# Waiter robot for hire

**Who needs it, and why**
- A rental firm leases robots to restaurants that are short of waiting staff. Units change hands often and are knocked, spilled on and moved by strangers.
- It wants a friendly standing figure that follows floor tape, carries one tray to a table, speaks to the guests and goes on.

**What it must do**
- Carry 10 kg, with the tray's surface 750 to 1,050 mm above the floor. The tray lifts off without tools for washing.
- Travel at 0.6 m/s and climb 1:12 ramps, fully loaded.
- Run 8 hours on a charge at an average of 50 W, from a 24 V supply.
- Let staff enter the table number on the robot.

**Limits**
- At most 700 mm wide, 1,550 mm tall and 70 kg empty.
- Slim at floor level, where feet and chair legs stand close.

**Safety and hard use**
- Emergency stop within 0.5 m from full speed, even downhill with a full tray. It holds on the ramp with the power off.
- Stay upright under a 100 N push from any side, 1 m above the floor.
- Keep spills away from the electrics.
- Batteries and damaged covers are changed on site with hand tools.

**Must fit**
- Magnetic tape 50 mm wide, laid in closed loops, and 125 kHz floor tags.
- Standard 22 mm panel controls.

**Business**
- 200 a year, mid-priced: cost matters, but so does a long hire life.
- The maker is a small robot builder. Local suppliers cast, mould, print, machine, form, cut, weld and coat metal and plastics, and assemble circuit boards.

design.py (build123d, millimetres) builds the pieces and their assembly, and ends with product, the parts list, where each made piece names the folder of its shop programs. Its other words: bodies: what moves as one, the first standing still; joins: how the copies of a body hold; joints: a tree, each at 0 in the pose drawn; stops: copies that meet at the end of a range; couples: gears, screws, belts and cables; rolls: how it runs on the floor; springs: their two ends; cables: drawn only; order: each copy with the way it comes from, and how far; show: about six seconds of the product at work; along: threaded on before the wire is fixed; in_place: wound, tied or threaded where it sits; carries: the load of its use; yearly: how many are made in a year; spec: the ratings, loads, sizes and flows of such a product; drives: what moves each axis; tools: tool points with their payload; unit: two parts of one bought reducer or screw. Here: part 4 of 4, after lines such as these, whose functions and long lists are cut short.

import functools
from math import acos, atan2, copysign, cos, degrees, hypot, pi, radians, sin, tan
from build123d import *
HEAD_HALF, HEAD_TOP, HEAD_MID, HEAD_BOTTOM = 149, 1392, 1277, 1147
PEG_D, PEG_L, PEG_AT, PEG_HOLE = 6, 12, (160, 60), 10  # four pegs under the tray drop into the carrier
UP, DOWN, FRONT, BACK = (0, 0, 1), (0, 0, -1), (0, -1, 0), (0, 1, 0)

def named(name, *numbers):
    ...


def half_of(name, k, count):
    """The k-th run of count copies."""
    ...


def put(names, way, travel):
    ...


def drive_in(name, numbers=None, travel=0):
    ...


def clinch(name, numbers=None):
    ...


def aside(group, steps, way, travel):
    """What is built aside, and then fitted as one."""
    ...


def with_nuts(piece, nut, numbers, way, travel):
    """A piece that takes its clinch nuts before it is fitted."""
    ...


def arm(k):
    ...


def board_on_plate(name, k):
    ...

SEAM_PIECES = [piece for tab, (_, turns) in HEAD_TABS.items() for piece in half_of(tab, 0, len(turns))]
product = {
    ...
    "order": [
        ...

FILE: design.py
        *aside("power", board_on_plate("Power", 0), BACK, 40), *drive_in("Plate screw", range(1, 5)),
        *arm(0), *arm(1),
        *aside("control", [*board_on_plate("Control", 1), *put(half_of("Hatch post", 0, 4), BACK, 20), *drive_in("Post screw")], BACK, 40), *drive_in("Plate screw", range(5, 9)),
        {"put": ["Cable tie-1"], "in_place": "tied"},
        *aside("front skirt", [{"put": ["Front skirt-1"]}, *put(half_of("Skirt tab", 0, 4), BACK, 30)], FRONT, 300),
        *aside("rear skirt", [{"put": ["Rear skirt-1"]}, *put(named("Skirt tab", 5, 6), FRONT, 30)], BACK, 300), *drive_in("Hem screw"), *drive_in("Skirt screw"),
        *aside("chest", [{"put": ["Chest-1"]}, *put(named("Torso tab", 1, 2), BACK, 30)], FRONT, 170),
        *aside("back", [{"put": ["Back-1"]}, *put(named("Torso tab", 3, 4), FRONT, 30), *put(["Waist seal-1"], FRONT, 30)], BACK, 220), *drive_in("Torso screw"), *drive_in("Collar screw"),
        *aside("hatch", [
            {"put": ["Hatch-1"]}, *put(["Touch panel-1", "Stop button-1", "Main switch-1", "Charge socket-1", "Release button-1"], BACK, 50), *drive_in("Panel screw"), *put(half_of("Panel nut", 0, 4), FRONT, 50),
        ], BACK, 60), *drive_in("Hatch screw"),
        *aside("head bracket", [
            {"put": ["Head bracket-1"]}, *put(half_of("Board standoff", 2, 4), DOWN, 15), *clinch("Speaker nut"), *clinch("Skull nut"),
            *put(["Eye module-1", "Eye LEDs-1"], FRONT, 20), *put(["Eye module-2", "Eye LEDs-2"], FRONT, 20), *drive_in("Eye screw"),
            *put(["Speaker-1"], (-1, 0, 0), 30), *put(["Speaker-2"], (1, 0, 0), 30), *drive_in("Speaker screw"),
        ], UP, 20), *drive_in("Neck screw"), *put(["Head grommet-1"], UP, 20),
        *aside("face", [
            {"put": ["Face plate-1"]}, *put(half_of("Face standoff", 0, 4), FRONT, 20), *put(["Visor-1"], FRONT, 20), *put(["Face shell-1"], BACK, 30),
            *[step for n, tab in enumerate(SEAM_PIECES, 1) for step in with_nuts(tab, "Seam nut", [n], BACK, 40)],
        ], FRONT, 150), *drive_in("Face screw", travel=110),
        *put(["Voice board-1"], UP, 90), *drive_in("Board screw", range(9, 13)), *put(["Skull shell-1"], BACK, 150), *drive_in("Skull screw"), *drive_in("Seam screw"),
        *aside("carrier", [{"put": ["Tray carrier-1"]}, *put(named("Obstacle sensor", 1, 2), DOWN, 80), *drive_in("Sensor screw"), *put(half_of("Tray pad", 0, 4), UP, 10)], FRONT, 220), *drive_in("Wrist screw"),
        {"put": ["Scarf-1"], "in_place": "tied"}, {"group": "tray", "steps": [{"put": ["Tray-1"]}, *put(half_of("Tray peg", 0, 4), DOWN, 10)]},
        {"put": ["@tray"], "path": [[0, 0, PEG_L + 2], [0, -330, 0]]}, *put(named("Test weight", 1, 2), UP, 50),
    ],
    "show": [
        {"light": True, "seconds": 0.5},
        {"move": {"roll": 500}, "seconds": 2.2},
        {"move": {"roll": 500}, "seconds": 1},
        {"move": {"roll": 1000}, "seconds": 2.2},
    ],
    "spec": {"size": [600, None, HEAD_TOP], "grams": 66000, "volts": 24, "watts": 50, "run_hours": 8},
}
